Subject: Wide bedroom dresser, six drawers and two cupboards

Hello,

We furnish bedrooms for families and need a freestanding dresser with six drawers and two cupboards, each cupboard with a door and a shelf. It holds all the folded clothes of two people. We expect to sell 1,000 a year, delivered assembled.

It stands against a wall 1850 mm wide, under a mirror that starts 1200 mm from the floor. With the fronts shut it may stand out 550 mm, handles included. Two people carry it upstairs, so we would like it under 90 kg. The drawers should come out without tools.

Four drawers take shirts and linen: 100 mm of clear height and 10 kg each. Two take jumpers: 140 mm and 15 kg each. One drawer should keep small things apart. Each shelf carries 10 kg spread over it, and the top carries 50 kg. Drawers should open at least 250 mm, stop there, and run with no more than 60 N, even when someone pulls at one side with one hand. Doors should open at least 100 degrees and stay shut by themselves.

Children will climb on it. Following ASTM F2057, it must stand unanchored with its drawers empty, every drawer and door open and the rear feet raised 11 mm as on carpet, while 27.2 kg hangs on the front of an open top drawer. Include a wall restraint as well.

The rooms are heated, and the humidity swings with the seasons. Gaps between neighbouring fronts should stay under 6 mm all year. The look is traditional: dark grey, with brass-coloured handles.

Regards,
Purchasing, bedroom furniture

# The design

## What the clothes and the climbing child ask for

The contents come to 4 × 10 + 2 × 15 = 70 kg in drawers, 20 kg on shelves and 50 kg on the top. The hardest case is the child: 27.2 kg on a drawer front 250 mm out, with nothing tied to the wall. It sets the stance and the weight of the back. The seasons rule out wide solid boards fixed at both edges.

## Fitting six drawers and two cupboards under the mirror

| Layout | Result at the brief's limits |
|---|---|
| One stack of six drawers between two tall cupboards | Under a 1200 mm top, with the base rail's top at 186 mm and 18 mm rails, the openings total 867 mm. The clothes need 680 mm and six drawer floors 184 mm. That leaves 3 mm of running clearance for all six. Rejected. |
| Two wide drawers above, two stacked between cupboards, two deep ones below | Three tiers fit in 1067 mm. Chosen. |

The case is 1670 mm wide. It is 476 mm deep over the top and 485 mm with the knobs. Clear height inside is 117 mm in the shallow drawers and 161 mm in the deep ones. A divider splits the lower centre drawer.

## A frame that does not move with the seasons

A solid pine deck 357 mm deep would move about 3.9 mm over a 4-point moisture swing (0.27 % a point), between posts that hardly move. So the decks are 12 mm plywood, glued in rebates in narrow pine rails. The long rails are dowelled to four 62 × 45 mm maple posts. The end panels are plywood in the posts' grooves.

The front spans 1496 mm without a middle foot, so the base rail is 56 mm high against 18 mm for the others. Uprights at the centre and partitions at ±366 mm tie the tiers together.

## Drawers that run straight from one knob

| Guide | Result |
|---|---|
| Wooden centre guide | At 250 mm out, 150 mm of a 400 mm guide is engaged. One knob pulls 186 mm off centre. With friction of 0.3 the drag is 2 × 0.3 × 186/150 = 0.74 times the pull. A full deep drawer tips forward and presses with 287 + 87 = 374 N, as summed below for the slides, which drags 0.3 × 374 = 112 N more. So it takes 112/(1 − 0.74) = 430 N, against the 60 N allowed. |
| Side-mounted ball slides | Adjoining wide drawers have no wall between them, only an upright at front and rear. Extra panels would be needed. |
| Two ball slides under each drawer | They screw to the deck that is already there, 620 or 635 mm apart. Chosen. |

The slides are 400 mm long, with an out-stop, a release lever and the latch set for 250 mm of travel. A full deep drawer weighs about 200 N, centred some 185 mm behind its front. Fully out, the slides hold its rear down with 200 × (250 − 185)/150 = 87 N and carry 287 N at the front. At a rolling friction of 0.02 that is 7.5 N of pull, or 7.5/(1 − 2 × 0.02 × 186/150) = 7.9 N from one knob.

The price is height: the drawer floor lies 29 mm above the box's lower edge.

## Fronts that close on the rails

Each drawer front is 18 mm pine with a lip that lands on the rails, which is the in-stop. The rebate behind the top edge is 18 mm. The top fronts overlap their rail by 15 mm, so this leaves 3 mm of clearance.

Front, sides and back are all pine with the grain lengthwise, so they swell together. The tallest front, 258 mm, moves about 2.8 mm over the year. Gaps are 4 mm between fronts and 3 mm at the posts.

The doors are maple frames round glued plywood panels. Their hinge pins stand 4 mm ahead of the posts, which gives a swing of about 187 degrees. A roller catch holds each door shut.

## Keeping it upright with a child on the drawer

The glides sit 12 mm from the posts' outer faces, so the tipping edge lies 223.5 mm ahead of mid-depth. I take the mass centre at mid-depth.

- Holding: 981 N × 0.2235 m = 219 Nm. Open drawers take off 25 kg × 9.81 × 0.25 = 61, open doors about 6 and the raised rear about 14. That leaves about 138 Nm.
- Tipping: the open drawer's face is 252 mm ahead of the tipping edge, and the tilt adds about 23 mm. 267 N × 0.275 m = 73 Nm.

The back is 12 mm MDF and weighs 12 kg. A 3 mm back would be 9 kg lighter at a lever of about 0.43 m. That costs 38 Nm and leaves 100 Nm, less than the 116 Nm that the child and full drawers make.

## Pieces, materials and processes

At 1,000 a year, batches on saw, moulder, router and boring jigs suit every piece; no moulds are needed.

| Pieces | Material | Process and what it asks |
|---|---|---|
| Top 18, back 12 | MDF | Sawn and routed; stock thickness |
| Ends, decks, partitions, shelves, door panels | plywood | Sawn, with routed housings and notches; rounded inside corners |
| Posts | maple | Planed, grooved, bored and tapered; round groove ends |
| Door stiles and rails | maple | Grooved, coped and tenoned; one groove width |
| Rebated case rails, mouldings | pine | Moulded and sawn to length; constant section |
| Top rails, uprights, partition stiles, top cleat | pine | Sawn and bored in a jig |
| Drawer fronts | pine | Routed on both sides; bevel cut in laps, then sanded |
| Drawer sides, backs, divider | pine | Sawn; sides dovetailed at 14 degrees, sockets open below |
| Drawer bottoms 6 | plywood | Sawn and bored |
| Runners | beech | Sawn and bored for the slide screws |

Bought parts are the slides, hinges, roller catches, zinc knobs with M4 threads, shelf pins, dowels, nylon glides, screws, a washer and the wall strap.

## Building from the base up

1. Join the base rails and deck, and screw on the slides' fixed halves while the deck is open from above.
2. Stack the uprights, cupboard frame, partitions and upper frame, fitting slides at each level.
3. Build the top with its mouldings and top rails on the bench, and set it on.
4. Close the two ends, each a panel between two posts, onto the rails' dowels.
5. Screw on the back and strap, then tilt in the shelves.
6. Hang the doors.
7. Build each drawer on its front: sides up from below, then bottom, back, runners and slides. Push it in until it latches.

## Check against the brief

| Target | Verdict |
|---|---|
| 1850 wide, 1200 high, 550 deep | Met: 1670, 1067 and 485 mm with knobs |
| Under 90 kg | **Missed**: about 100 kg. Taking out the drawers removes about 25 kg for the stairs. For the buyer: may they go up separately, leaving 100 − 25 = 75 kg? A lighter case would tip sooner |
| Drawers out without tools | Met: a finger on each slide's lever |
| Clear heights 100 and 140 mm | Met: 117 and 161 mm |
| Small things kept apart | Met: one divider |
| 10 and 15 kg in drawers | Slides met by rating: a full deep drawer is about 20 kg, a pair is rated at 30 kg. Sag of the drawer bottoms and rails is to be tested |
| Shelf 10 kg | Met by sum when spread: under 0.5 mm of sag |
| Top 50 kg | To be tested |
| Opens 250 mm and stops | Not shown: 250 mm as drawn, with nothing to spare for the latch's tolerance. The slides must be ordered with 250 mm as their least travel |
| 60 N at most | To be tested at the detent's release, pulling one knob; rolling then takes 7.9 N by sum |
| Doors 100 degrees, stay shut | Met: about 187 degrees, roller catch |
| Child on an open drawer | **Missed**: the slides aren't rated for it. The case stands by sum, 73 Nm against 138 Nm, to be tested with heavier slides |
| Wall restraint | Met: strap included |
| Dark grey, brass-coloured handles | Met: grey paint, brass-plated knobs |
| Gaps under 6 mm | Met by sum if the fronts are cut at mid-season moisture: 4 mm, about 5.4 mm in the driest season. The 0.6 mm left must cover cutting and sag, to be measured on a loaded case |

Weak spots, all still open:

- With 300 mm of travel, the child and full drawers together would make about 164 Nm, more than the 125 Nm that would then hold the case. So the slides stop at 250 mm, the brief's least: 164 − (27.2 + 70) × 9.81 × 0.05 = 116 Nm, against 138 Nm. That is by sum only, and the strap must be fitted.
- The child's weight on an open drawer goes far beyond the slides' everyday rating. Their strength belongs in the same test. Heavier slides are needed, rated by their maker, lying flat, for 27.2 kg on the front of a full open drawer; they may use up the 17 mm of spare height.
- A child hanging on an open door would bend the hinges. They must be sized, with their screws, for 27.2 kg at the door's outer edge, up to 385 mm ahead of the tipping edge. With about 20 mm of tilt that is 267 N × 0.405 m = 108 Nm, and it joins the tipping test; with full drawers it grows to 108 + (116 − 73) = 151 Nm, more than the 138 Nm, and only the strap holds the case.
- With both deep drawers full and out, the base rail alone would sag about 3.7 mm. The frames above share the load, but the real sag needs measuring.
- A door folded right back reaches about 290 mm past the top's end, where the wall leaves 90 mm. That is enough for 100 degrees, but further round the door would strike a side wall. If the buyer has one there, the doors need stays.

## Not yet fit for a climbing child

The model below doesn't have the heavier slides or the stronger hinges yet. Each of these two holds up its release, and so do the buyer's answers on weight and side walls.

design.py (build123d, millimetres) builds the pieces and their assembly, and ends with product, the parts list, where each made piece names the folder of its shop programs. Its other words: bodies: what moves as one, the first standing still; joins: how the copies of a body hold; joints: a tree, each at 0 in the pose drawn; stops: copies that meet at the end of a range; order: each copy with the way it comes from, and how far; show: about six seconds of the product at work; bends: pressed aside as the other moves; carries: the load of its use; yearly: how many are made in a year; spec: the ratings, loads, sizes and flows of such a product. Part 1 of 2:

FILE: design.py
"""Door dresser: six drawers on slides under their bottoms and two framed doors, in a case on four posts."""
from collections import namedtuple
from math import asin, degrees, radians, tan

from build123d import *


WIDTH, DEPTH, HEIGHT = 1670, 476, 1067
FIT = 0.2  # a housing is so much wider than its board; the cutter's offset is set to each batch of sheet
ROOM = 0.5  # and so much deeper
SIDES = (-1, 1)  # left and right, or front and rear

# Top and posts
TOP_T, OVERHANG, TOP_CORNER, TOP_EDGE = 18, 25, 3, 2
MOULD_H, MOULD_W, MOULD_IN, MOULD_BEVEL = 21, 70, 4, 17
MOULD_NOSE, MOULD_FOOT = 5, 3  # upright lands over and under the bevel
POST_W, POST_D, POST_EDGE = 62, 45, 1.5
TAPER_H, TAPER_W = 75, 16
GLIDE_D, GLIDE_H, GLIDE_Y = 20, 3, 12  # y from a post's outer face, for a wide stance
POST_TOP = HEIGHT - TOP_T - MOULD_H
HALF_D = (DEPTH - OVERHANG) / 2
POST_X = WIDTH / 2 - OVERHANG - POST_W  # inner faces of the posts
CLEAT_W, CLEAT_L = 40, WIDTH - 2 * (MOULD_IN + MOULD_W) - 1
TOP_SCREW_X, TOP_SCREW_Y = (-690, -230, 230, 690), 22  # y from a rail's outer face

# Rails, and the plywood decks that lie in their rebates
BASE_Z, CUPBOARD_Z, SHORT_Z, UPPER_Z = 186, 448, 644, 840  # tops of the decks
RAIL_T, RAIL_D, BASE_RAIL_H, SETBACK = 18, 35, 56, 12
PLY, THIN_PLY, LEDGE, HOUSED = 12, 6, 10, 5
RAIL_Y = HALF_D - SETBACK  # outer faces of the rails
DECK_D = 2 * (RAIL_Y - RAIL_D - FIT)  # the ends set the depth; decks and partitions have play

# Ends, partitions, shelves and back
END_Z, END_RECESS, END_TONGUE = 112, 15, 10
END_X = POST_X + POST_W - END_RECESS - PLY  # inner faces of the ends
END_H, END_D = POST_TOP - END_Z, 2 * (HALF_D - POST_D + END_TONGUE)  # an end panel bottoms in both posts' grooves
DECK_L = 2 * (END_X - ROOM)
PARTITION_X = 366
PARTITION_H = UPPER_Z - PLY - CUPBOARD_Z + 2 * HOUSED
NOTCH_W, NOTCH_R = 20, 7
SHORT_L = 2 * PARTITION_X - RAIL_T
SHELF_Z, SHELF_T, SHELF_FRONT, SHELF_PLAY = 636, 15, -169, 1
SHELF_X = PARTITION_X + RAIL_T / 2 + SHELF_PLAY  # its edge at the partition
SHELF_L, SHELF_REAR = END_X - SHELF_PLAY - SHELF_X, RAIL_Y - SHELF_PLAY
SHELF_NOTCH = POST_X - SHELF_X - 2 * SHELF_PLAY, HALF_D - POST_D - 2 * SHELF_PLAY  # round the rear post
SHELF_PIN_D, SHELF_PIN_L, SHELF_PIN_HOLE, SHELF_PIN_Y = 5, 16, 4.9, (-130, 130)
SHELF_PIN_Z = SHELF_Z - SHELF_T - SHELF_PIN_D / 2
BACK_T, BACK_Z, BACK_LAP = SETBACK, 140, 10  # thick, as the counterweight to a child on an open drawer with all drawers full and out
BACK_SCREW_X = range(-700, 701, 280)
STRAP_L, STRAP_W, STRAP_T, WASHER_T, WALL_HOLE = 200, 16, 1, 0.8, 5.5

# Fastenings
DOWEL_D, DOWEL_L, DOWEL_CROSS = 8, 30, 12  # the rest of a dowel is in end grain
FLAT_DOWELS = [(10, -RAIL_T / 2), (RAIL_D - 10, -RAIL_T / 2)]  # from a rail's outer top edge
BASE_DOWELS = [(RAIL_D / 2, -14), (RAIL_D / 2, 14 - BASE_RAIL_H)]
RAIL_ENDS = [(BASE_Z, BASE_DOWELS), (CUPBOARD_Z, FLAT_DOWELS), (UPPER_Z, FLAT_DOWELS), (POST_TOP, FLAT_DOWELS)]
SCREW_D, PILOT, CLEARANCE = 3.5, 2.5, 4
SLIDE_SCREW, FITTING_SCREW, SUNK_SCREW, LONG_SCREW, BACK_SCREW = 12, 13, 20, 25, 30  # their lengths
TOP_SCREW_D, TOP_PILOT, TOP_CLEARANCE = 4, 2.8, 4.5
BACK_SCREWS = [(x, z - RAIL_T / 2) for z, _ in RAIL_ENDS for x in BACK_SCREW_X]

# Lipped fronts: a rebate behind, a bevel and a step on the face
FRONT_T, GAP, POST_GAP = 18, 4, 3
LIP, LIP_TOP, LIP_DEEP = 12, 18, 6
BEVEL_W, BEVEL_H, STEP = 13, 4, 1.5
OVERLAP = (RAIL_T - GAP) / 2  # of a front on its rail
SHUT_Y = -RAIL_Y + LIP_DEEP  # backs of the shut fronts
KNOB_PITCH, KNOB_HOLE = 372, 5  # clearance for an M4 knob screw

# Drawers: width and height of the front, height of the box, height of the opening
Drawer = namedtuple("Drawer", "w h box_h opening")
WIDE_W = POST_X - POST_GAP - GAP / 2
WIDE_X = (WIDE_W + GAP) / 2
DEEP = Drawer(WIDE_W, CUPBOARD_Z - BASE_Z - GAP, 190, CUPBOARD_Z - BASE_Z - RAIL_T)
CENTRE = Drawer(2 * PARTITION_X - GAP, UPPER_Z - SHORT_Z - GAP, 146, UPPER_Z - SHORT_Z - RAIL_T)
UPPER = Drawer(WIDE_W, CENTRE.h, CENTRE.box_h, POST_TOP - RAIL_T - UPPER_Z)
BOX_IN = 22  # from the end of a front to its side
BOX_L, BOX_BACK = 400, 388  # BOX_BACK: to the rear face of the back
BOX_UP = 2  # of a box over its rail
TAIL_L, TAIL_ANGLE = 8, 14  # sliding dovetail
TAIL_FLARE = TAIL_L * tan(radians(TAIL_ANGLE))
TAIL_SEAT = 0.8  # the tail's corners seat so far into its socket's round end
DIVIDER_X = 118
BOTTOM_SCREW_X = (-150, 150)

# Two slides under each drawer, each on a runner in the corner of side and bottom
SLIDE_W, SLIDE_H, SLIDE_L, SLIDE_T, STROKE = 35, 12.7, 400, 1.2, 250  # ball slide, its latch set to stop short for a child on an open drawer
SLIDE_LIP_Z, SLIDE_WEB_W, SLIDE_PLAY, SLIDE_SLOT, SLIDE_IN = 11, 24, 0.1, 6, 2  # SLIDE_IN: behind the drawer's front
STOP_Y, STOP_W, STOP_H, LATCH_L, LATCH_Z, LEVER_L, LEVER_W = 12, 8, 7, 50, 5, 55, 5  # the slide's out-stop
DECK_SCREW_Y, RUNNER_SCREW_Y = (-144, -80, 80, 144), (24, 200, 376)  # from the deck's middle, and from the drawer's front
RUNNER_W, RUNNER_T = 40, 12
BOTTOM_Z = SLIDE_H - BOX_UP + RUNNER_T
FLOOR_Z = BOTTOM_Z + THIN_PLY

# Doors
DOOR_W, DOOR_H = POST_X - POST_GAP - PARTITION_X - GAP / 2, UPPER_Z - CUPBOARD_Z - GAP
DOOR_Z = CUPBOARD_Z - OVERLAP + DOOR_H / 2
FRAME_W, DOOR_KNOB_IN, STICK_ANGLE = 60, 34, 30
PANEL_Z, GROOVE, HAUNCH, HAUNCH_R = 6, 10, 24, 3
STICK = (FRONT_T - PANEL_Z - THIN_PLY) * tan(radians(STICK_ANGLE))
LIGHT_W, LIGHT_H = DOOR_W - 2 * FRAME_W, DOOR_H - 2 * FRAME_W  # inside the frame
HINGE_Z, HINGE_L, KNUCKLE_D, PIN_OUT, LEAF_T = (-108, 108), 54, 7, 4, 1.4
HINGE_SCREW_Z, POST_SCREW_Y, DOOR_SCREW_X = (-16, 16), 28, 12
PIN_X, PIN_Y = POST_X - POST_GAP / 2, -HALF_D - PIN_OUT
DOOR_SWING = 180 + degrees(asin((SHUT_Y - FRONT_T - PIN_Y + PIN_OUT) / POST_W))
CATCH_T, CATCH_EAR, CATCH_SCREW_Z, CATCH_SLOT = 1, 16, 22, 7
ROLLER_D, ROLLER_W, ROLLER_Y, ROLLER_Z = 8, 10, 33.3, 12  # from the door's back, and over the cupboard's floor
KEEPER_T, KEEPER_W, KEEPER_SCREWS = 0.5, 32, [(-10, 9), (10, 9)]
HUMP_W, HUMP = 14, [(14, 0), (30, 9), (36, 5.5)]  # the leaf's root, crest and tip
CATCH_X = PARTITION_X + GAP / 2 + FRAME_W  # at the joint of stile and rail
CATCH_Y = DOOR_Z - CUPBOARD_Z - CATCH_SCREW_Z  # its screws, from the door's middle

# Knob
KNOB_D, KNOB_H, KNOB_FOOT_D, KNOB_NECK_D = 40, 34, 29, 16
KNOB_RIM_Z, KNOB_RIM_R, KNOB_DOME_D = 30, 2.5, 25
KNOB_THREAD, KNOB_TAPPED, KNOB_SCREW = 4, 15, 30  # M4

DRAWERS = {"bottom left": (DEEP, -WIDE_X, BASE_Z, 250), "bottom right": (DEEP, WIDE_X, BASE_Z, 238),
           "lower centre": (CENTRE, 0, CUPBOARD_Z, 176), "upper centre": (CENTRE, 0, SHORT_Z, 152),
           "top left": (UPPER, -WIDE_X, UPPER_Z, 130), "top right": (UPPER, WIDE_X, UPPER_Z, 130)}
DOORS = {"left door": (-1, 92), "right door": (1, 92)}

UP, DOWN, FORE, AFT = (0, 0, 1), (0, 0, -1), (0, -1, 0), (0, 1, 0)
ON_BASE = (Align.CENTER, Align.CENTER, Align.MIN)
HANGING = (Align.CENTER, Align.CENTER, Align.MAX)


def block(x, y, z, mode=Mode.ADD):
    """A box between two values of x, of y and of z."""
    with Locations((min(x), min(y), min(z))):
        Box(abs(x[1] - x[0]), abs(y[1] - y[0]), abs(z[1] - z[0]), align=Align.MIN, mode=mode)


def holes(points, way, d, depth):
    """Holes that start at the points and go that way."""
    with Locations([Plane(point, z_dir=way) for point in points]):
        Cylinder(d / 2, depth, align=ON_BASE, mode=Mode.SUBTRACT)


def housing(x, width, face):
    """A housing right across a board, along y."""
    half = (width + FIT) / 2
    block((x - half, x + half), (-DEPTH, DEPTH), (face, face - HOUSED - ROOM), Mode.SUBTRACT)


def board(length, width, thickness):
    with BuildPart() as part:
        Box(length, width, thickness, align=ON_BASE)
    return part.part


# ---------------------------------------------------------------- case
def make_top():
    with BuildPart() as top:
        with BuildSketch():
            RectangleRounded(WIDTH, DEPTH, TOP_CORNER)
        extrude(amount=TOP_T)
        fillet(top.edges().group_by(Axis.Z)[-1], TOP_EDGE)
        holes([(x, s * (RAIL_Y - TOP_SCREW_Y) + OVERHANG / 2, 0) for x in TOP_SCREW_X for s in SIDES],
              UP, TOP_PILOT, 12)
    return top.part


def moulding(length, mitres):
    """Its nose lies on the x axis; mitres: the ends that are cut at 45 degrees."""
    with BuildPart() as strip:
        with BuildSketch(Plane.YZ):
            Polygon((0, 0), (0, -MOULD_NOSE), (MOULD_BEVEL, MOULD_FOOT - MOULD_H), (MOULD_BEVEL, -MOULD_H),
                    (MOULD_W, -MOULD_H), (MOULD_W, 0), align=None)
        extrude(amount=length / 2, both=True)
        for s in mitres:
            split(bisect_by=Plane((s * length / 2, 0, 0), z_dir=(-s, -1, 0)))
    return strip.part


def make_front_moulding():
    with BuildPart() as strip:
        add(moulding(WIDTH - 2 * MOULD_IN, SIDES))
        holes([(x, OVERHANG - MOULD_IN + SETBACK + TOP_SCREW_Y, 0) for x in TOP_SCREW_X], DOWN, TOP_CLEARANCE, MOULD_H)
    return strip.part


def make_left_moulding():
    return moulding(DEPTH - MOULD_IN, [1])


def make_right_moulding():
    return moulding(DEPTH - MOULD_IN, [-1])


def make_top_cleat():
    with BuildPart() as cleat:
        block((-CLEAT_L / 2, CLEAT_L / 2), (0, CLEAT_W), (-MOULD_H, 0))
        holes([(x, TOP_SCREW_Y, 0) for x in TOP_SCREW_X], DOWN, TOP_CLEARANCE, MOULD_H)
        holes([(0, 0, -MOULD_H / 2)], AFT, PILOT, LONG_SCREW)  # for the wall strap
    return cleat.part


def post(hand, rebated):
    """The rails meet the face x = 0 and the end panel the face y = POST_D; hand: the side of x that it fills."""
    with BuildPart() as part:
        with BuildSketch(Plane.XY.offset(GLIDE_H)), Locations((hand * POST_W / 2, POST_D / 2)):
            RectangleRounded(POST_W, POST_D, POST_EDGE)
        extrude(amount=POST_TOP - GLIDE_H)
        with BuildSketch(Plane.XZ):
            Polygon((0, TAPER_H), (0, GLIDE_H), (hand * TAPER_W, GLIDE_H), align=None)
        extrude(amount=POST_D, dir=AFT, mode=Mode.SUBTRACT)
        groove_x = hand * (END_X - POST_X + PLY / 2)
        with BuildSketch(Plane.XZ.offset(-POST_D)):
            SlotCenterPoint((groove_x, POST_TOP), (groove_x, END_Z), PLY + FIT)
        extrude(amount=END_TONGUE, mode=Mode.SUBTRACT)
        holes([(0, SETBACK + y, top + z) for top, dowels in RAIL_ENDS for y, z in dowels],
              (hand, 0, 0), DOWEL_D, DOWEL_CROSS + 1)
        holes([(hand * (POST_W + TAPER_W) / 2, GLIDE_Y, GLIDE_H)], UP, PILOT, SUNK_SCREW)  # for the glide
        if rebated:  # for the back
            with BuildSketch(Plane.XZ):
                SlotCenterPoint((0, POST_TOP), (0, BACK_Z), 2 * (BACK_LAP + ROOM))
            extrude(amount=-SETBACK, mode=Mode.SUBTRACT)
        else:
            holes([(0, POST_SCREW_Y, DOOR_Z + z + dz) for z in HINGE_Z for dz in HINGE_SCREW_Z], (hand, 0, 0), PILOT, FITTING_SCREW)
    return part.part


def make_front_left_post():
    return post(-1, rebated=False)


def make_front_right_post():
    return post(1, rebated=False)


def make_rear_left_post():
    return post(1, rebated=True)


def make_rear_right_post():
    return post(-1, rebated=True)


def make_end_panel():
    """x is its height."""
    with BuildPart() as panel:
        block((0, END_H), (-END_D / 2, END_D / 2), (0, PLY))
        holes([(SHELF_PIN_Z - END_Z, y, PLY) for y in SHELF_PIN_Y], DOWN, SHELF_PIN_HOLE, SHELF_PIN_L / 2)
    return panel.part


def rail(length, height=RAIL_T, above=(), below=(), rebate=True):
    """Its outer top edge lies on the x axis; above, below: where uprights are dowelled to it."""
    with BuildPart() as part:
        block((-length / 2, length / 2), (0, RAIL_D + LEDGE), (-height, 0))
        if rebate:
            block((-length / 2, length / 2), (RAIL_D, RAIL_D + LEDGE), (-PLY, 0), Mode.SUBTRACT)
        for s in SIDES:
            holes([(s * length / 2, y, z) for y, z in (FLAT_DOWELS if height == RAIL_T else BASE_DOWELS)],
                  (-s, 0, 0), DOWEL_D, DOWEL_L - DOWEL_CROSS + 1)
        for places, face, way in ((above, 0, -1), (below, -height, 1)):
            for x in places:
                holes([(x, y, face) for y, _ in FLAT_DOWELS], (0, 0, way), DOWEL_D, DOWEL_CROSS + 1)
    return part.part


def rear_rail(plain):
    """With pilot holes for the back's screws."""
    with BuildPart() as part:
        add(plain)
        holes([(x, 0, -RAIL_T / 2) for x in BACK_SCREW_X], AFT, PILOT, BACK_SCREW - BACK_T + 1)
    return part.part


def make_base_rail():
    return rail(2 * POST_X, BASE_RAIL_H, above=[0])


def cupboard_rail():
    return rail(2 * POST_X, above=[-PARTITION_X, PARTITION_X], below=[0])


def make_upper_rail():
    return rail(2 * POST_X, above=[0], below=[-PARTITION_X, PARTITION_X])


def make_cupboard_rail():
    with BuildPart() as part:
        add(cupboard_rail())
        holes([(s * CATCH_X + x, LIP_DEEP + y, 0) for s in SIDES for x, y in KEEPER_SCREWS], DOWN, PILOT, FITTING_SCREW)
    return part.part


def make_short_rail():
    return rail(SHORT_L)


def make_top_rail():
    with BuildPart() as part:
        add(rail(2 * POST_X, below=[0], rebate=False))
        with Locations([Plane((x, TOP_SCREW_Y, -RAIL_T), z_dir=DOWN) for x in TOP_SCREW_X]):
            CounterSinkHole(TOP_CLEARANCE / 2, TOP_SCREW_D, RAIL_T, 90)
    return part.part


def make_rear_base_rail():
    return rear_rail(make_base_rail())


def make_rear_cupboard_rail():
    return rear_rail(cupboard_rail())


def make_rear_upper_rail():
    return rear_rail(make_upper_rail())


def make_rear_top_rail():
    return rear_rail(make_top_rail())


def upright(length):
    with BuildPart() as part:
        block((-RAIL_T / 2, RAIL_T / 2), (0, RAIL_D), (0, length))
        for z, way in ((0, 1), (length, -1)):
            holes([(0, y, z) for y, _ in FLAT_DOWELS], (0, 0, way), DOWEL_D, DOWEL_L - DOWEL_CROSS + 1)
    return part.part


def make_lower_upright():
    return upright(DEEP.opening)


def make_upper_upright():
    return upright(UPPER.opening)


def make_partition_stile():
    with BuildPart() as stile:
        add(upright(UPPER_Z - RAIL_T - CUPBOARD_Z))
        holes([(RAIL_T / 2, y, SHORT_Z - CUPBOARD_Z + z) for y, z in FLAT_DOWELS], (-1, 0, 0), DOWEL_D, DOWEL_CROSS + 1)
    return stile.part


PARTITION_DECK = SHORT_Z - PLY / 2 - CUPBOARD_Z + HOUSED
NOTCH_X, NOTCH_Y = PARTITION_H - HOUSED - RAIL_T + PLY - ROOM, DECK_D / 2 - NOTCH_W


def make_partition():
    """x is its height; the notches clear the upper rails' ledges."""
    with BuildPart() as panel:
        with BuildSketch() as outline:
            Rectangle(NOTCH_X, DECK_D, align=(Align.MIN, Align.CENTER))
            Rectangle(PARTITION_H, 2 * NOTCH_Y, align=(Align.MIN, Align.CENTER))
            fillet([v for v in outline.vertices() if v.X == NOTCH_X and abs(v.Y) == NOTCH_Y], NOTCH_R)
        extrude(amount=RAIL_T)
        housing(PARTITION_DECK, PLY, RAIL_T)
        holes([(SHELF_PIN_Z - CUPBOARD_Z + HOUSED, y, 0) for y in SHELF_PIN_Y], UP, SHELF_PIN_HOLE, SHELF_PIN_L / 2)
    return panel.part


def deck_pilots(deck_z):
    """For the slides of the drawers that run on this deck."""
    return [(x + s * slide_x(size), y) for size, x, z, _ in DRAWERS.values() if z == deck_z for s in SIDES for y in DECK_SCREW_Y]


def deck(length, z):
    with BuildPart() as panel:
        Box(length, DECK_D, PLY, align=ON_BASE)
        holes([(x, y, PLY) for x, y in deck_pilots(z)], DOWN, PILOT, PLY)
    return panel.part


def make_base_deck():
    return deck(DECK_L, BASE_Z)


def make_cupboard_deck():
    with BuildPart() as panel:
        add(deck(DECK_L, CUPBOARD_Z))
        for s in SIDES:
            housing(s * PARTITION_X, RAIL_T, PLY)
    return panel.part


def make_short_deck():
    return deck(SHORT_L + 2 * HOUSED, SHORT_Z)


def make_upper_deck():
    with BuildPart() as panel:
        add(deck(DECK_L, UPPER_Z))
        with BuildSketch(), Locations([(s * PARTITION_X, 0) for s in SIDES]):
            SlotCenterToCenter(2 * NOTCH_Y, RAIL_T + FIT, rotation=90)
        extrude(amount=HOUSED + ROOM, mode=Mode.SUBTRACT)
    return panel.part


def make_shelf():
    """It lies loose on four pins; x = 0 is its edge at the partition."""
    with BuildPart() as shelf:
        with BuildSketch() as outline:
            x, y = SHELF_NOTCH
            Polygon((0, SHELF_FRONT), (SHELF_L, SHELF_FRONT), (SHELF_L, y), (x, y), (x, SHELF_REAR), (0, SHELF_REAR), align=None)
            fillet(outline.vertices().sort_by_distance((x, y, 0))[0], NOTCH_R)
        extrude(amount=SHELF_T / 2, both=True)
    return shelf.part


def make_back():
    with BuildPart() as back:
        block((-POST_X - BACK_LAP, POST_X + BACK_LAP), (0, POST_TOP - BACK_Z), (0, BACK_T))
        with Locations([(x, z - BACK_Z, BACK_T) for x, z in BACK_SCREWS]):
            CounterSinkHole(CLEARANCE / 2, SCREW_D, BACK_T, 90)
    return back.part


# ---------------------------------------------------------------- drawers
def lipped(w, h, left, top):
    """A front, face up, with its back on z = 0; left, top: the rebate's width on those edges."""
    with BuildPart() as slab:
        block((left - w / 2, w / 2 - LIP), (LIP - h / 2, h / 2 - top), (0, LIP_DEEP))
        block((-w / 2, w / 2), (-h / 2, h / 2), (LIP_DEEP, FRONT_T - STEP))
        face = slab.faces().sort_by(Axis.Z)[-1]
        chamfer(face.edges(), BEVEL_W, BEVEL_H, reference=face)
        extrude(slab.faces().sort_by(Axis.Z)[-1], STEP)
    return slab.part


def side_x(size):
    """From a drawer's middle to the middle of its sides."""
    return size.w / 2 - BOX_IN - PLY / 2


def slide_x(size):
    """And to the middle of its runners and slides."""
    return side_x(size) - (PLY + RUNNER_W) / 2

def drawer_front(size, dividers=()):
    foot = OVERLAP + BOX_UP - size.h / 2  # lower edge of the box
    with BuildPart() as front:
        add(lipped(size.w, size.h, LIP, LIP_TOP))
        with BuildSketch(Plane.XY.offset(TAIL_L)):  # dovetail sockets, open below
            for x in (-side_x(size), side_x(size)):
                SlotCenterPoint((x, foot), (x, foot + size.box_h - TAIL_SEAT), PLY)
        extrude(amount=-TAIL_L, taper=TAIL_ANGLE, mode=Mode.SUBTRACT)
        with BuildSketch(), Locations((0, foot + BOTTOM_Z + THIN_PLY / 2)):
            SlotCenterToCenter(2 * side_x(size), THIN_PLY + FIT)
        for x in dividers:
            with BuildSketch(), Locations((x, foot + (FLOOR_Z + size.box_h) / 2)):
                SlotCenterToCenter(size.box_h - FLOOR_Z, PLY + FIT, rotation=90)
        extrude(amount=HOUSED + ROOM, mode=Mode.SUBTRACT)
        holes([(s * KNOB_PITCH / 2, 0, 0) for s in SIDES], UP, KNOB_HOLE, FRONT_T)
    return front.part


def make_deep_front():
    return drawer_front(DEEP)


def make_divided_front():
    return drawer_front(CENTRE, [DIVIDER_X])


def make_centre_front():
    return drawer_front(CENTRE)


def make_top_front():
    return drawer_front(UPPER)

def drawer_side(height, hand):
    """Inner face up, with the dovetail's shoulder on x = 0; hand: the way that it runs along x."""
    with BuildPart() as side:
        block((0, hand * BOX_L), (0, height), (0, PLY))
        with BuildSketch(Plane.XZ), Locations((0, PLY / 2)):
            tip, neck = (PLY - FIT) / 2, (PLY - FIT) / 2 - TAIL_FLARE
            Polygon((0, -neck), (0, neck), (-hand * TAIL_L, tip), (-hand * TAIL_L, -tip), align=None)
        extrude(amount=height, dir=AFT)
        housing(hand * (BOX_BACK - PLY / 2), PLY, PLY)
        block((-DEPTH, DEPTH), (BOTTOM_Z - FIT / 2, FLOOR_Z + FIT / 2), (PLY - HOUSED - ROOM, PLY), Mode.SUBTRACT)
    return side.part


def make_deep_left_side():
    return drawer_side(DEEP.box_h, 1)


def make_deep_right_side():
    return drawer_side(DEEP.box_h, -1)


def make_left_side():
    return drawer_side(CENTRE.box_h, 1)


def make_right_side():
    return drawer_side(CENTRE.box_h, -1)


def inner_w(size):
    """Length of a drawer's back and bottom."""
    return 2 * (side_x(size) - PLY / 2 + HOUSED)


def drawer_back(size, dividers=()):
    """Inner face up; y = 0 stands on the bottom."""
    with BuildPart() as back:
        block((-inner_w(size) / 2, inner_w(size) / 2), (0, size.box_h - FLOOR_Z), (0, PLY))
        holes([(x, 0, PLY / 2) for x in BOTTOM_SCREW_X], AFT, PILOT, LONG_SCREW - THIN_PLY + 1)
        for x in dividers:
            housing(x, PLY, PLY)
    return back.part


def make_deep_back():
    return drawer_back(DEEP)


def make_divided_back():
    return drawer_back(CENTRE, [DIVIDER_X])


def make_centre_back():
    return drawer_back(CENTRE)


def make_top_back():
    return drawer_back(UPPER)


def drawer_bottom(size):
    """y = 0 is the back of the drawer's front."""
    with BuildPart() as bottom:
        block((-inner_w(size) / 2, inner_w(size) / 2), (-HOUSED, BOX_BACK), (0, THIN_PLY))
        holes([(x, BOX_BACK - PLY / 2, 0) for x in BOTTOM_SCREW_X], UP, CLEARANCE, THIN_PLY)
    return bottom.part


def make_wide_bottom():
    return drawer_bottom(DEEP)


def make_centre_bottom():
    return drawer_bottom(CENTRE)


def make_divider():
    return board(BOX_BACK - PLY + 2 * HOUSED, CENTRE.box_h - FLOOR_Z, PLY)


def make_runner():
    """Glued into the corner of side and bottom, against the front; it takes the slide's screws."""
    with BuildPart() as runner:
        block((-RUNNER_W / 2, RUNNER_W / 2), (0, BOX_L), (0, RUNNER_T))
        holes([(0, y, 0) for y in RUNNER_SCREW_Y], UP, PILOT, RUNNER_T)
    return runner.part


# ---------------------------------------------------------------- doors: face up about their middle, hinges at -x
def door_stile(s):
    with BuildPart() as stile:
        with BuildSketch(Plane.XZ):
            Polygon((s * LIGHT_W / 2, 0), (s * DOOR_W / 2, 0), (s * DOOR_W / 2, FRONT_T), (s * (LIGHT_W / 2 + STICK), FRONT_T),
                    (s * LIGHT_W / 2, PANEL_Z + THIN_PLY), align=None)
        extrude(amount=DOOR_H / 2, both=True)
        add(lipped(DOOR_W, DOOR_H, 0, LIP), mode=Mode.INTERSECT)
        with BuildSketch(Plane.YZ.offset(s * LIGHT_W / 2)), Locations((0, PANEL_Z + THIN_PLY / 2)):
            SlotCenterToCenter(DOOR_H - 2 * (HAUNCH - HAUNCH_R), THIN_PLY + FIT)
        extrude(amount=s * (GROOVE + ROOM), mode=Mode.SUBTRACT)
    return stile.part


def make_hinge_stile():
    with BuildPart() as stile:
        add(door_stile(-1))
        holes([(DOOR_SCREW_X - DOOR_W / 2, z + dz, 0) for z in HINGE_Z for dz in HINGE_SCREW_Z], UP, PILOT, FITTING_SCREW)
    return stile.part


def knob_stile(down):
    """down: the end of y that carries the catch."""
    with BuildPart() as stile:
        add(door_stile(1))
        holes([(DOOR_W / 2 - DOOR_KNOB_IN, 0, 0)], UP, KNOB_HOLE, FRONT_T)
        holes([(LIGHT_W / 2 + CATCH_EAR, down * CATCH_Y, 0)], UP, PILOT, FITTING_SCREW)
    return stile.part


def make_left_knob_stile():
    return knob_stile(-1)


def make_right_knob_stile():
    return knob_stile(1)


def make_door_rail():
    """Cope and stick: its shoulders lie over the stiles' bevels, and its tenons fill their grooves."""
    end = LIGHT_W / 2
    with BuildPart() as part:
        with BuildSketch(Plane.XZ.offset(-LIGHT_H / 2)):
            Polygon((-end, 0), (end, 0), (end, PANEL_Z + THIN_PLY), (end + STICK, FRONT_T), (-end - STICK, FRONT_T),
                    (-end, PANEL_Z + THIN_PLY), align=None)
        extrude(amount=-FRAME_W)
        with BuildSketch(Plane.XY.offset(PANEL_Z)) as tenons, Locations((0, LIGHT_H / 2)):
            Rectangle(LIGHT_W, FRAME_W, align=(Align.CENTER, Align.MIN))
            Rectangle(LIGHT_W + 2 * GROOVE, FRAME_W - HAUNCH, align=(Align.CENTER, Align.MIN))
            fillet(tenons.vertices().group_by(Axis.Y)[1].sort_by(Axis.X)[1:3], HAUNCH_R)
        extrude(amount=THIN_PLY)
        add(lipped(DOOR_W, DOOR_H, 0, LIP), mode=Mode.INTERSECT)
        with BuildSketch(Plane.YZ), Locations((LIGHT_H / 2, 0)):
            Polygon((0, PANEL_Z + THIN_PLY), (STICK, FRONT_T), (0, FRONT_T), align=None)
            with Locations((0, PANEL_Z + THIN_PLY / 2)):
                Rectangle(2 * (GROOVE + ROOM), THIN_PLY + FIT)
        extrude(amount=DOOR_W / 2, both=True, mode=Mode.SUBTRACT)
    return part.part


def bottom_rail(s):
    """s: the end of x that carries the catch."""
    with BuildPart() as part:
        add(make_door_rail())
        holes([(s * (LIGHT_W / 2 - CATCH_EAR), CATCH_Y, 0)], UP, PILOT, FITTING_SCREW)
    return part.part


def make_left_bottom_rail():
    return bottom_rail(-1)


def make_right_bottom_rail():
    return bottom_rail(1)


def make_door_panel():
    return board(LIGHT_W + 2 * GROOVE, LIGHT_H + 2 * GROOVE, THIN_PLY)


# ---------------------------------------------------------------- bought
def make_knob():
    foot, neck, rim, dome = KNOB_FOOT_D / 2, KNOB_NECK_D / 2, KNOB_D / 2 - KNOB_RIM_R, KNOB_DOME_D / 2
    under, over, waist = KNOB_RIM_Z - KNOB_RIM_R, KNOB_RIM_Z + KNOB_RIM_R, 19
    with BuildPart() as knob:
        with BuildSketch(Plane.XZ):
            with BuildLine():
                RadiusArc((foot, 0), (foot - 1.5, 6), -6)  # two beads and a fillet on the foot
                RadiusArc((foot - 1.5, 6), (foot - 4, 12), -6)
                Polyline((foot - 4, 12), (foot - 4, 13), (foot - 5, 13.5))
                TangentArc((neck, waist), (foot - 5, 13.5), tangent=(0, -1))
                TangentArc((neck, waist), (rim - 2, under - 0.5), tangent=(0, 1))
                Line((rim - 2, under - 0.5), (rim, under))
                ThreePointArc((rim, under), (KNOB_D / 2, KNOB_RIM_Z), (rim, over))
                Polyline((rim, over), (dome + 1, over - 0.5), (dome + 0.5, over - 1.5), (dome, over))  # flat ring and groove
                TangentArc((0, KNOB_H), (dome, over), tangent=(1, 0))
                Polyline((0, KNOB_H), (0, 0), (foot, 0))
            make_face()
        revolve(axis=Axis.Z)
        holes([(0, 0, 0)], UP, KNOB_THREAD, KNOB_TAPPED)
    return knob.part


def make_case_member():
    """A slide's fixed half; y = 0 is the back of the shut drawer's front. Its balls and its hold-in detent are left undrawn."""
    half, run = SLIDE_W / 2, (SLIDE_IN, SLIDE_IN + SLIDE_L)
    with BuildPart() as member:
        block((-half, half), run, (0, SLIDE_LIP_Z))
        block((SLIDE_T - half, half - SLIDE_T), run, (SLIDE_T, SLIDE_LIP_Z - SLIDE_T), Mode.SUBTRACT)
        block((-SLIDE_WEB_W / 2 - 1, SLIDE_WEB_W / 2 + 1), run, (SLIDE_T, SLIDE_H), Mode.SUBTRACT)
        block((-STOP_W / 2, STOP_W / 2), (STOP_Y - 4, STOP_Y), (0, STOP_H))
        with BuildSketch(), Locations([(0, y - SHUT_Y) for y in DECK_SCREW_Y]):
            SlotOverall(SLIDE_SLOT, CLEARANCE)  # crosswise, to set the front square and its gaps even
        extrude(amount=SLIDE_T, mode=Mode.SUBTRACT)
    return member.part


def make_drawer_member():
    """Its sprung latch rides in over the stop and meets it at the end of the stroke; a finger on its lever lets the drawer out."""
    inset, web, run = SLIDE_T + SLIDE_PLAY, SLIDE_H - SLIDE_T, (SLIDE_IN, SLIDE_IN + SLIDE_L)
    tip, root, edge = STOP_Y + STROKE, STOP_Y + STROKE + LATCH_L, STOP_W / 2 + 1 + LEVER_W
    with BuildPart() as member:
        for wall, mode in ((0, Mode.ADD), (SLIDE_T, Mode.SUBTRACT)):
            for half, top in ((SLIDE_W / 2 - inset, SLIDE_LIP_Z - inset), (SLIDE_WEB_W / 2, SLIDE_H)):
                block((wall - half, half - wall), run, (inset, top - wall), mode)
        with BuildSketch(Plane.YZ):
            Polygon((tip, LATCH_Z), (root, web - 1), (root + 5, web - 1), (root + 5, web), (root, web), (tip, LATCH_Z + 1.5), align=None)
        extrude(amount=edge, both=True)
        block((edge - LEVER_W, edge), (tip - LEVER_L, tip), (LATCH_Z, LATCH_Z + 1.5))
        with BuildSketch(Plane.XY.offset(web)), Locations([(0, y) for y in RUNNER_SCREW_Y]):
            SlotOverall(SLIDE_SLOT, CLEARANCE)
        extrude(amount=SLIDE_T, mode=Mode.SUBTRACT)
    return member.part


def make_post_leaf():
    """Half of a wrap hinge, with its pin and ball tips; the pin is the z axis, the shut door lies along +x."""
    face = -POST_GAP / 2
    with BuildPart() as leaf:
        block((face, face + LEAF_T), (0, PIN_OUT + POST_SCREW_Y + 8), (-HINGE_L / 2, HINGE_L / 2))
        Cylinder(KNUCKLE_D / 2, HINGE_L)
        Cylinder(KNUCKLE_D / 2 + 0.3, HINGE_L / 3 + 0.4, mode=Mode.SUBTRACT)
        Cylinder(1.7, HINGE_L + 4)
        with Locations([(0, 0, s * (HINGE_L / 2 + 3)) for s in SIDES]):
            Sphere(2.8)
        holes([(face, PIN_OUT + POST_SCREW_Y, z) for z in HINGE_SCREW_Z], (1, 0, 0), CLEARANCE, LEAF_T)
    return leaf.part


def make_door_leaf():
    edge, back = POST_GAP / 2, SHUT_Y - PIN_Y
    with BuildPart() as leaf:
        block((edge - LEAF_T, edge), (0, back), (-HINGE_L / 6, HINGE_L / 6))
        block((edge - LEAF_T, edge), (KNUCKLE_D / 2 + 0.5, back), (-HINGE_L / 2, HINGE_L / 2))
        block((edge - LEAF_T, edge + DOOR_SCREW_X + 7), (back, back + LEAF_T), (-HINGE_L / 2, HINGE_L / 2))
        Cylinder(KNUCKLE_D / 2, HINGE_L / 3)
        Cylinder(1.75, HINGE_L, mode=Mode.SUBTRACT)
        holes([(edge + DOOR_SCREW_X, back, z) for z in HINGE_SCREW_Z], AFT, CLEARANCE, LEAF_T)
    return leaf.part


def make_keeper():
    """A humped spring leaf on the cupboard's floor; y = 0 is the back of the shut door."""
    with BuildPart() as keeper:
        block((-KEEPER_W / 2, KEEPER_W / 2), (4, HUMP[0][0]), (0, KEEPER_T))
        with BuildSketch(Plane.YZ):
            Polygon(*HUMP, *[(y, z + KEEPER_T) for y, z in reversed(HUMP)], align=None)
        extrude(amount=HUMP_W / 2, both=True)
        with BuildSketch(), Locations(KEEPER_SCREWS):
            SlotOverall(CATCH_SLOT, CLEARANCE, rotation=90)  # to draw the door tight
        extrude(amount=KEEPER_T, mode=Mode.SUBTRACT)
    return keeper.part


def make_catch():
    """A roller on a bracket, which presses the keeper's hump down and rests against its far slope."""
    half, low, reach = ROLLER_W / 2, ROLLER_Z - 1, ROLLER_Y + 3
    with BuildPart() as catch:
        block((-CATCH_EAR - 5, CATCH_EAR + 5), (0, CATCH_T), (low, CATCH_SCREW_Z + 6))
        block((-half - CATCH_T, half + CATCH_T), (CATCH_T, reach), (low, CATCH_SCREW_Z))
        block((-half, half), (CATCH_T, reach), (low, CATCH_SCREW_Z - CATCH_T), Mode.SUBTRACT)
        with Locations((0, ROLLER_Y, ROLLER_Z)):
            Cylinder(ROLLER_D / 2, ROLLER_W + CATCH_T, rotation=(0, 90, 0))
        with BuildSketch(Plane.XZ), Locations([(s * CATCH_EAR, CATCH_SCREW_Z) for s in SIDES]):
            SlotOverall(CATCH_SLOT, CLEARANCE, rotation=90)  # to set the roller's bite
        extrude(amount=-CATCH_T, mode=Mode.SUBTRACT)
    return catch.part


def make_wood_screw(d, length):
    with BuildPart() as screw:
        with BuildSketch(Plane.XZ):
            Polygon((0, 0), (0, -length), (0.1, -length), (d / 2, 1.2 * d - length), (d / 2, -d / 2), (d, 0), align=None)
        revolve(axis=Axis.Z)
    return screw.part


def make_pan_screw(d, length, head_d, head_h, point=0):
    with BuildPart() as screw:
        Cylinder(head_d / 2, head_h, align=ON_BASE)
        fillet(screw.edges().sort_by(Axis.Z)[-1], head_h / 2)
        block((-d / 2, d / 2), (-0.4, 0.4), (head_h - 1.2, head_h), Mode.SUBTRACT)
        block((-0.4, 0.4), (-d / 2, d / 2), (head_h - 1.2, head_h), Mode.SUBTRACT)
        Cylinder(d / 2, length - point, align=HANGING)
        if point:
            with Locations((0, 0, -length)):
                Cone(0.35, d / 2, point, align=ON_BASE)
    return screw.part


def make_glide():
    with BuildPart() as glide:
        Cylinder(GLIDE_D / 2, GLIDE_H, align=ON_BASE)
        with Locations((0, 0, GLIDE_H)):
            CounterSinkHole(CLEARANCE / 2, SCREW_D + ROOM, GLIDE_H, 90)
    return glide.part


def make_dowel():
    with BuildPart() as dowel:
        with Locations((0, 0, -DOWEL_CROSS)):
            Cylinder(DOWEL_D / 2 - 0.03, DOWEL_L, align=ON_BASE)
        chamfer(dowel.edges().filter_by(GeomType.CIRCLE), 0.8)
    return dowel.part


def make_shelf_pin():
    """Its collar lies between the wall and the shelf's end, which keeps it in."""
    with BuildPart() as pin:
        Cylinder(SHELF_PIN_D / 2, SHELF_PIN_L)
        chamfer(pin.edges().filter_by(GeomType.CIRCLE), 0.5)
        Cylinder(SHELF_PIN_D / 2 + 1.5, SHELF_PLAY - FIT, align=ON_BASE)
    return pin.part


def make_washer():  # ISO 7089 M4
    with BuildPart() as washer:
        Cylinder(4.5, WASHER_T, align=ON_BASE)
        Hole(2.15)
    return washer.part


def make_strap():
    """The tip restraint of ASTM F2057, as shipped under the top's rear edge; its free end takes a 5 mm screw into a wall stud."""
    with BuildPart() as strap:
        with BuildSketch():
            SlotCenterPoint((STRAP_L / 2, 0), (0, 0), STRAP_W)
            Circle(CLEARANCE / 2, mode=Mode.SUBTRACT)
            with Locations((STRAP_L, 0)):
                Circle(WALL_HOLE / 2, mode=Mode.SUBTRACT)
        extrude(amount=STRAP_T)
    return strap.part


# ---------------------------------------------------------------- places
def at(x, y, z, way=UP):
    """A place whose z axis points that way."""
    return Plane((x, y, z), z_dir=way).location


def rail_at(s, z):
    """The outer top edge of a front (-1) or rear (1) rail."""
    return Location((0, s * RAIL_Y, z), (0, 0, 90 + 90 * s))


def side_at(s, x, z):
    """A panel that stands across the case, with x upward and its upper face toward the middle."""
    return Plane((s * x, 0, z), x_dir=UP, z_dir=(-s, 0, 0)).location


def drawer_side_at(box, size, s):
    return box * Plane((s * (side_x(size) + PLY / 2), 0, 0), x_dir=(0, -s, 0), z_dir=(-s, 0, 0)).location


def hinge_at(s, z, angle=0):
    return Pos(s * PIN_X, PIN_Y, DOOR_Z + z) * Rot(0, 0, s * angle) * Rot(0, 90 + 90 * s, 0)


UPRIGHT = Rot(90, 0, 0)  # stands a board up, facing forward
BOXES = [(Pos(x, SHUT_Y - pull, z + BOX_UP), size) for size, x, z, pull in DRAWERS.values()]
FRONTS = [box * Pos(0, 0, size.h / 2 - OVERLAP - BOX_UP) * UPRIGHT for box, size in BOXES]
BACKS = [box * Pos(0, BOX_BACK, FLOOR_Z) * UPRIGHT for box, _ in BOXES]
BOTTOMS = [box * Pos(0, 0, BOTTOM_Z) for box, _ in BOXES]
SLIDES = [Pos(x + s * slide_x(size), 0, z) for size, x, z, _ in DRAWERS.values() for s in SIDES]
RUNNERS = [box * Pos(s * slide_x(size), 0, SLIDE_H - BOX_UP) for box, size in BOXES for s in SIDES]
SHELF_PINS = [at(s * x, y, SHELF_PIN_Z, (s * way, 0, 0))
              for s in SIDES for x, way in ((PARTITION_X + RAIL_T / 2, 1), (END_X, -1)) for y in SHELF_PIN_Y]
LEAVES = [hinge_at(s, 0, angle) * Pos((POST_GAP + DOOR_W) / 2, SHUT_Y - PIN_Y, 0) * UPRIGHT for s, angle in DOORS.values()]
CATCHES = [Pos(s * PIN_X, PIN_Y, CUPBOARD_Z) * Rot(0, 0, s * angle) * Pos(s * (CATCH_X - PIN_X), SHUT_Y - PIN_Y, 0)
           for s, angle in DOORS.values()]
KEEPERS = [Pos(s * CATCH_X, SHUT_Y, CUPBOARD_Z) for s in SIDES]
KNOBS = [front * Pos(s * KNOB_PITCH / 2, 0, 0) for front in FRONTS for s in SIDES]
KNOBS += [leaf * Pos(DOOR_W / 2 - DOOR_KNOB_IN, 0, 0) for leaf in LEAVES]
FEET = [at(s * (POST_X + (POST_W + TAPER_W) / 2), f * (HALF_D - GLIDE_Y), GLIDE_H, DOWN) for s in SIDES for f in SIDES]
STRAP = Pos(0, RAIL_Y, POST_TOP + MOULD_H / 2) * Rot(-90, 0, 0)

# Dowels: the joint, the place (z points into the end grain) and the two copies
POSTS = {(-1, -1): "Front left post-1", (1, -1): "Front right post-1", (-1, 1): "Rear left post-1", (1, 1): "Rear right post-1"}
RAILS = {z: [f"{name} rail-1", f"Rear {name.lower()} rail-1"]
         for z, name in ((BASE_Z, "Base"), (CUPBOARD_Z, "Cupboard"), (UPPER_Z, "Upper"), (POST_TOP, "Top"))}
SHORT_RAILS = ["Short rail-1", "Short rail-2"]
DOWELS = []

for n, f in enumerate(SIDES, 1):
    base, cupboard, upper, top = (pair[n - 1] for pair in RAILS.values())
    for name, (height, dowels) in zip((base, cupboard, upper, top), RAIL_ENDS):
        DOWELS += [(("post", s), at(s * POST_X, f * (RAIL_Y - y), height + z, (-s, 0, 0)), name, POSTS[s, f])
                   for s in SIDES for y, z in dowels]
    stiles = {s: f"Partition stile-{n + s + 1}" for s in SIDES}
    for y, z in FLAT_DOWELS:
        y = f * (RAIL_Y - y)
        DOWELS += [(("short", s), at(s * SHORT_L / 2, y, SHORT_Z + z, (-s, 0, 0)), SHORT_RAILS[n - 1], stiles[s]) for s in SIDES]
        for name, x, low, high, under, over in [
                (f"Lower upright-{n}", 0, BASE_Z, CUPBOARD_Z, base, cupboard), (f"Upper upright-{n}", 0, UPPER_Z, POST_TOP, upper, top),
                *[(stiles[s], s * PARTITION_X, CUPBOARD_Z, UPPER_Z, cupboard, upper) for s in SIDES]]:
            DOWELS += [(("on", low), at(x, y, low), name, under), (("under", high), at(x, y, high - RAIL_T, DOWN), name, over)]

if __name__ == "__main__":
    lower_upright, upper_upright, stile = make_lower_upright(), make_upper_upright(), make_partition_stile()
    end_panel, partition, shelf, short_rail = make_end_panel(), make_partition(), make_shelf(), make_short_rail()
    deep_front, top_front, deep_back, top_back = make_deep_front(), make_top_front(), make_deep_back(), make_top_back()
    deep_left, deep_right, left, right = make_deep_left_side(), make_deep_right_side(), make_left_side(), make_right_side()

    wide_bottom, centre_bottom, divider = make_wide_bottom(), make_centre_bottom(), make_divider()
    runner, case_member, drawer_member, knob = make_runner(), make_case_member(), make_drawer_member(), make_knob()
    hinge_stile, door_rail, door_panel = make_hinge_stile(), make_door_rail(), make_door_panel()
    post_leaf, door_leaf, keeper, catch = make_post_leaf(), make_door_leaf(), make_keeper(), make_catch()
    dowel, glide, shelf_pin, top_screw = make_dowel(), make_glide(), make_shelf_pin(), make_wood_screw(TOP_SCREW_D, 50)
    screw, back_screw = (make_wood_screw(SCREW_D, length) for length in (SUNK_SCREW, BACK_SCREW))
    knob_screw = make_pan_screw(KNOB_THREAD, KNOB_SCREW, 8, 3.1)
    slide_screw, fitting_screw, long_screw = (make_pan_screw(SCREW_D, length, 6.6, 2.9, 2.8)
                                              for length in (SLIDE_SCREW, FITTING_SCREW, LONG_SCREW))
    assembly = Compound(children=[
        Pos(0, -OVERHANG / 2, HEIGHT - TOP_T) * make_top(),  # Top-1
        Pos(0, MOULD_IN - OVERHANG - HALF_D, HEIGHT - TOP_T) * make_front_moulding(),  # Front moulding-1
        Pos(MOULD_IN - WIDTH / 2, (MOULD_IN - OVERHANG) / 2, HEIGHT - TOP_T) * Rot(0, 0, -90) * make_left_moulding(),  # Left moulding-1
        Pos(WIDTH / 2 - MOULD_IN, (MOULD_IN - OVERHANG) / 2, HEIGHT - TOP_T) * Rot(0, 0, 90) * make_right_moulding(),  # Right moulding-1
        rail_at(1, HEIGHT - TOP_T) * make_top_cleat(),  # Top cleat-1
        Pos(-POST_X, -HALF_D, 0) * make_front_left_post(),  # Front left post-1
        Pos(POST_X, -HALF_D, 0) * make_front_right_post(),  # Front right post-1
        Pos(-POST_X, HALF_D, 0) * Rot(0, 0, 180) * make_rear_left_post(),  # Rear left post-1
        Pos(POST_X, HALF_D, 0) * Rot(0, 0, 180) * make_rear_right_post(),  # Rear right post-1
        *[side_at(s, END_X + PLY, END_Z) * end_panel for s in SIDES],  # End panel
        rail_at(-1, BASE_Z) * make_base_rail(),  # Base rail-1
        rail_at(-1, CUPBOARD_Z) * make_cupboard_rail(),  # Cupboard rail-1
        rail_at(-1, UPPER_Z) * make_upper_rail(),  # Upper rail-1
        rail_at(-1, POST_TOP) * make_top_rail(),  # Top rail-1
        rail_at(1, BASE_Z) * make_rear_base_rail(),  # Rear base rail-1
        rail_at(1, CUPBOARD_Z) * make_rear_cupboard_rail(),  # Rear cupboard rail-1
        rail_at(1, UPPER_Z) * make_rear_upper_rail(),  # Rear upper rail-1
        rail_at(1, POST_TOP) * make_rear_top_rail(),  # Rear top rail-1
        *[rail_at(s, SHORT_Z) * short_rail for s in SIDES],  # Short rail
        *[rail_at(s, BASE_Z) * lower_upright for s in SIDES],  # Lower upright
        *[rail_at(s, UPPER_Z) * upper_upright for s in SIDES],  # Upper upright
        *[Pos(s * PARTITION_X, f * (RAIL_Y - RAIL_D / 2), CUPBOARD_Z) * Rot(0, 0, 90 + 90 * s) * Pos(0, -RAIL_D / 2, 0) * stile
          for s in SIDES for f in SIDES],  # Partition stile
        *[side_at(s, PARTITION_X + RAIL_T / 2, CUPBOARD_Z - HOUSED) * partition for s in SIDES],  # Partition
        Pos(0, 0, BASE_Z - PLY) * make_base_deck(),  # Base deck-1
        Pos(0, 0, CUPBOARD_Z - PLY) * make_cupboard_deck(),  # Cupboard deck-1
        Pos(0, 0, SHORT_Z - PLY) * make_short_deck(),  # Short deck-1
        Pos(0, 0, UPPER_Z - PLY) * make_upper_deck(),  # Upper deck-1
        *[Pos(s * SHELF_X, 0, SHELF_Z - SHELF_T / 2) * Rot(0, 90 - 90 * s, 0) * shelf for s in SIDES],  # Shelf
        *[place * shelf_pin for place in SHELF_PINS],  # Shelf pin
        Pos(0, RAIL_Y, BACK_Z) * Rot(0, 0, 180) * UPRIGHT * make_back(),  # Back-1
        *[place * deep_front for place in FRONTS[:2]],  # Deep front
        FRONTS[2] * make_divided_front(),  # Divided front-1
        FRONTS[3] * make_centre_front(),  # Centre front-1
        *[place * top_front for place in FRONTS[4:]],  # Top front
        *[drawer_side_at(box, size, -1) * deep_left for box, size in BOXES[:2]],  # Deep left side
        *[drawer_side_at(box, size, 1) * deep_right for box, size in BOXES[:2]],  # Deep right side
        *[drawer_side_at(box, size, -1) * left for box, size in BOXES[2:]],  # Left side
        *[drawer_side_at(box, size, 1) * right for box, size in BOXES[2:]],  # Right side
        *[place * deep_back for place in BACKS[:2]],  # Deep back
        BACKS[2] * make_divided_back(),  # Divided back-1
        BACKS[3] * make_centre_back(),  # Centre back-1
        *[place * top_back for place in BACKS[4:]],  # Top back
        *[place * wide_bottom for place in BOTTOMS[:2] + BOTTOMS[4:]],  # Wide bottom
        *[place * centre_bottom for place in BOTTOMS[2:4]],  # Centre bottom
        BOXES[2][0] * Pos(DIVIDER_X - PLY / 2, (BOX_BACK - PLY) / 2, (CENTRE.box_h + FLOOR_Z) / 2)
        * Plane.YZ.location * divider,  # Divider-1
        *[place * runner for place in RUNNERS],  # Runner
        *[place * Pos(0, SHUT_Y, 0) * case_member for place in SLIDES],  # Case member
        *[place * Pos(0, 0, -SLIDE_H) * drawer_member for place in RUNNERS],  # Drawer member
        *[place * Pos(0, 0, FRONT_T) * knob for place in KNOBS],  # Knob
        *[leaf * hinge_stile for leaf in LEAVES],  # Hinge stile
        LEAVES[0] * make_left_knob_stile(),  # Left knob stile-1
        LEAVES[1] * make_right_knob_stile(),  # Right knob stile-1
        LEAVES[0] * door_rail,  # Door rail-1
        LEAVES[1] * Rot(0, 0, 180) * door_rail,  # Door rail-2
        LEAVES[0] * Rot(0, 0, 180) * make_left_bottom_rail(),  # Left bottom rail-1
        LEAVES[1] * make_right_bottom_rail(),  # Right bottom rail-1
        *[leaf * Pos(0, 0, PANEL_Z) * door_panel for leaf in LEAVES],  # Door panel
        *[hinge_at(s, z) * post_leaf for s in SIDES for z in HINGE_Z],  # Post leaf
        *[hinge_at(s, z, angle) * door_leaf for s, angle in DOORS.values() for z in HINGE_Z],  # Door leaf
        *[place * keeper for place in KEEPERS],  # Keeper
        *[place * catch for place in CATCHES],  # Catch
        *[place * dowel for _, place, _, _ in DOWELS],  # Dowel
        *[at(x, s * (RAIL_Y - TOP_SCREW_Y), POST_TOP - RAIL_T, DOWN) * top_screw for s in SIDES for x in TOP_SCREW_X],  # Top screw
        *[place * Pos(0, y, SLIDE_T) * slide_screw for place in SLIDES for y in DECK_SCREW_Y],  # Deck screw
        *[place * at(0, y, -SLIDE_T, DOWN) * slide_screw for place in RUNNERS for y in RUNNER_SCREW_Y],  # Runner screw
        *[place * at(0, 0, 0, DOWN) * knob_screw for place in KNOBS],  # Knob screw
        *[hinge_at(s, z) * at(LEAF_T - POST_GAP / 2, PIN_OUT + POST_SCREW_Y, dz, (1, 0, 0)) * fitting_screw
          for s in SIDES for z in HINGE_Z for dz in HINGE_SCREW_Z],  # Post screw
        *[leaf * at(DOOR_SCREW_X - DOOR_W / 2, z + dz, -LEAF_T, DOWN) * fitting_screw
          for leaf in LEAVES for z in HINGE_Z for dz in HINGE_SCREW_Z],  # Door screw
        *[place * Pos(x, y, KEEPER_T) * fitting_screw for place in KEEPERS for x, y in KEEPER_SCREWS],  # Keeper screw
        *[place * at(s * CATCH_EAR, CATCH_T, CATCH_SCREW_Z, AFT) * fitting_screw for place in CATCHES for s in SIDES],  # Catch screw
        *[at(x, RAIL_Y + BACK_T, z, AFT) * back_screw for x, z in BACK_SCREWS],  # Back screw
        *[box * at(x, BOX_BACK - PLY / 2, BOTTOM_Z, DOWN) * long_screw for box, _ in BOXES for x in BOTTOM_SCREW_X],  # Bottom screw
        *[place * glide for place in FEET],  # Glide
        *[place * Pos(0, 0, GLIDE_H - ROOM) * screw for place in FEET],  # Glide screw
        STRAP * make_strap(),  # Wall strap-1
        STRAP * Pos(0, 0, STRAP_T) * make_washer(),  # Strap washer-1
        STRAP * Pos(0, 0, STRAP_T + WASHER_T) * long_screw,  # Strap screw-1
    ])


# ---------------------------------------------------------------- product
def copies(piece, count, group=0):
    """The names of so many copies; group: which such set."""
    return [f"{piece}-{group * count + n + 1}" for n in range(count)]


def put(names, way=None, travel=60):
    names = [names] if isinstance(names, str) else names
    return {"put": names, "from": list(way), "travel": travel} if way else {"put": names}


def built(name, steps, way, travel):
    """What is built aside, and then put in."""
    return [{"group": name, "steps": steps}, put("@" + name, way, travel)]


def dowel_names(*joint):
    return [f"Dowel-{n}" for n, entry in enumerate(DOWELS, 1) if entry[0] == joint]


def slide_steps(*drawers):
    """What a deck carries for these drawers."""
    return [put([c for n in drawers for c in copies(piece, count, n)], UP)
            for piece, count in (("Case member", 2), ("Deck screw", 2 * len(DECK_SCREW_Y)))]


def glued(first, *others):
    return [[first, other, "glue"] for other in others]


PAINT, BARE = "#56585e paint", "maple"  # the drawer boxes are lacquered, as pale as maple
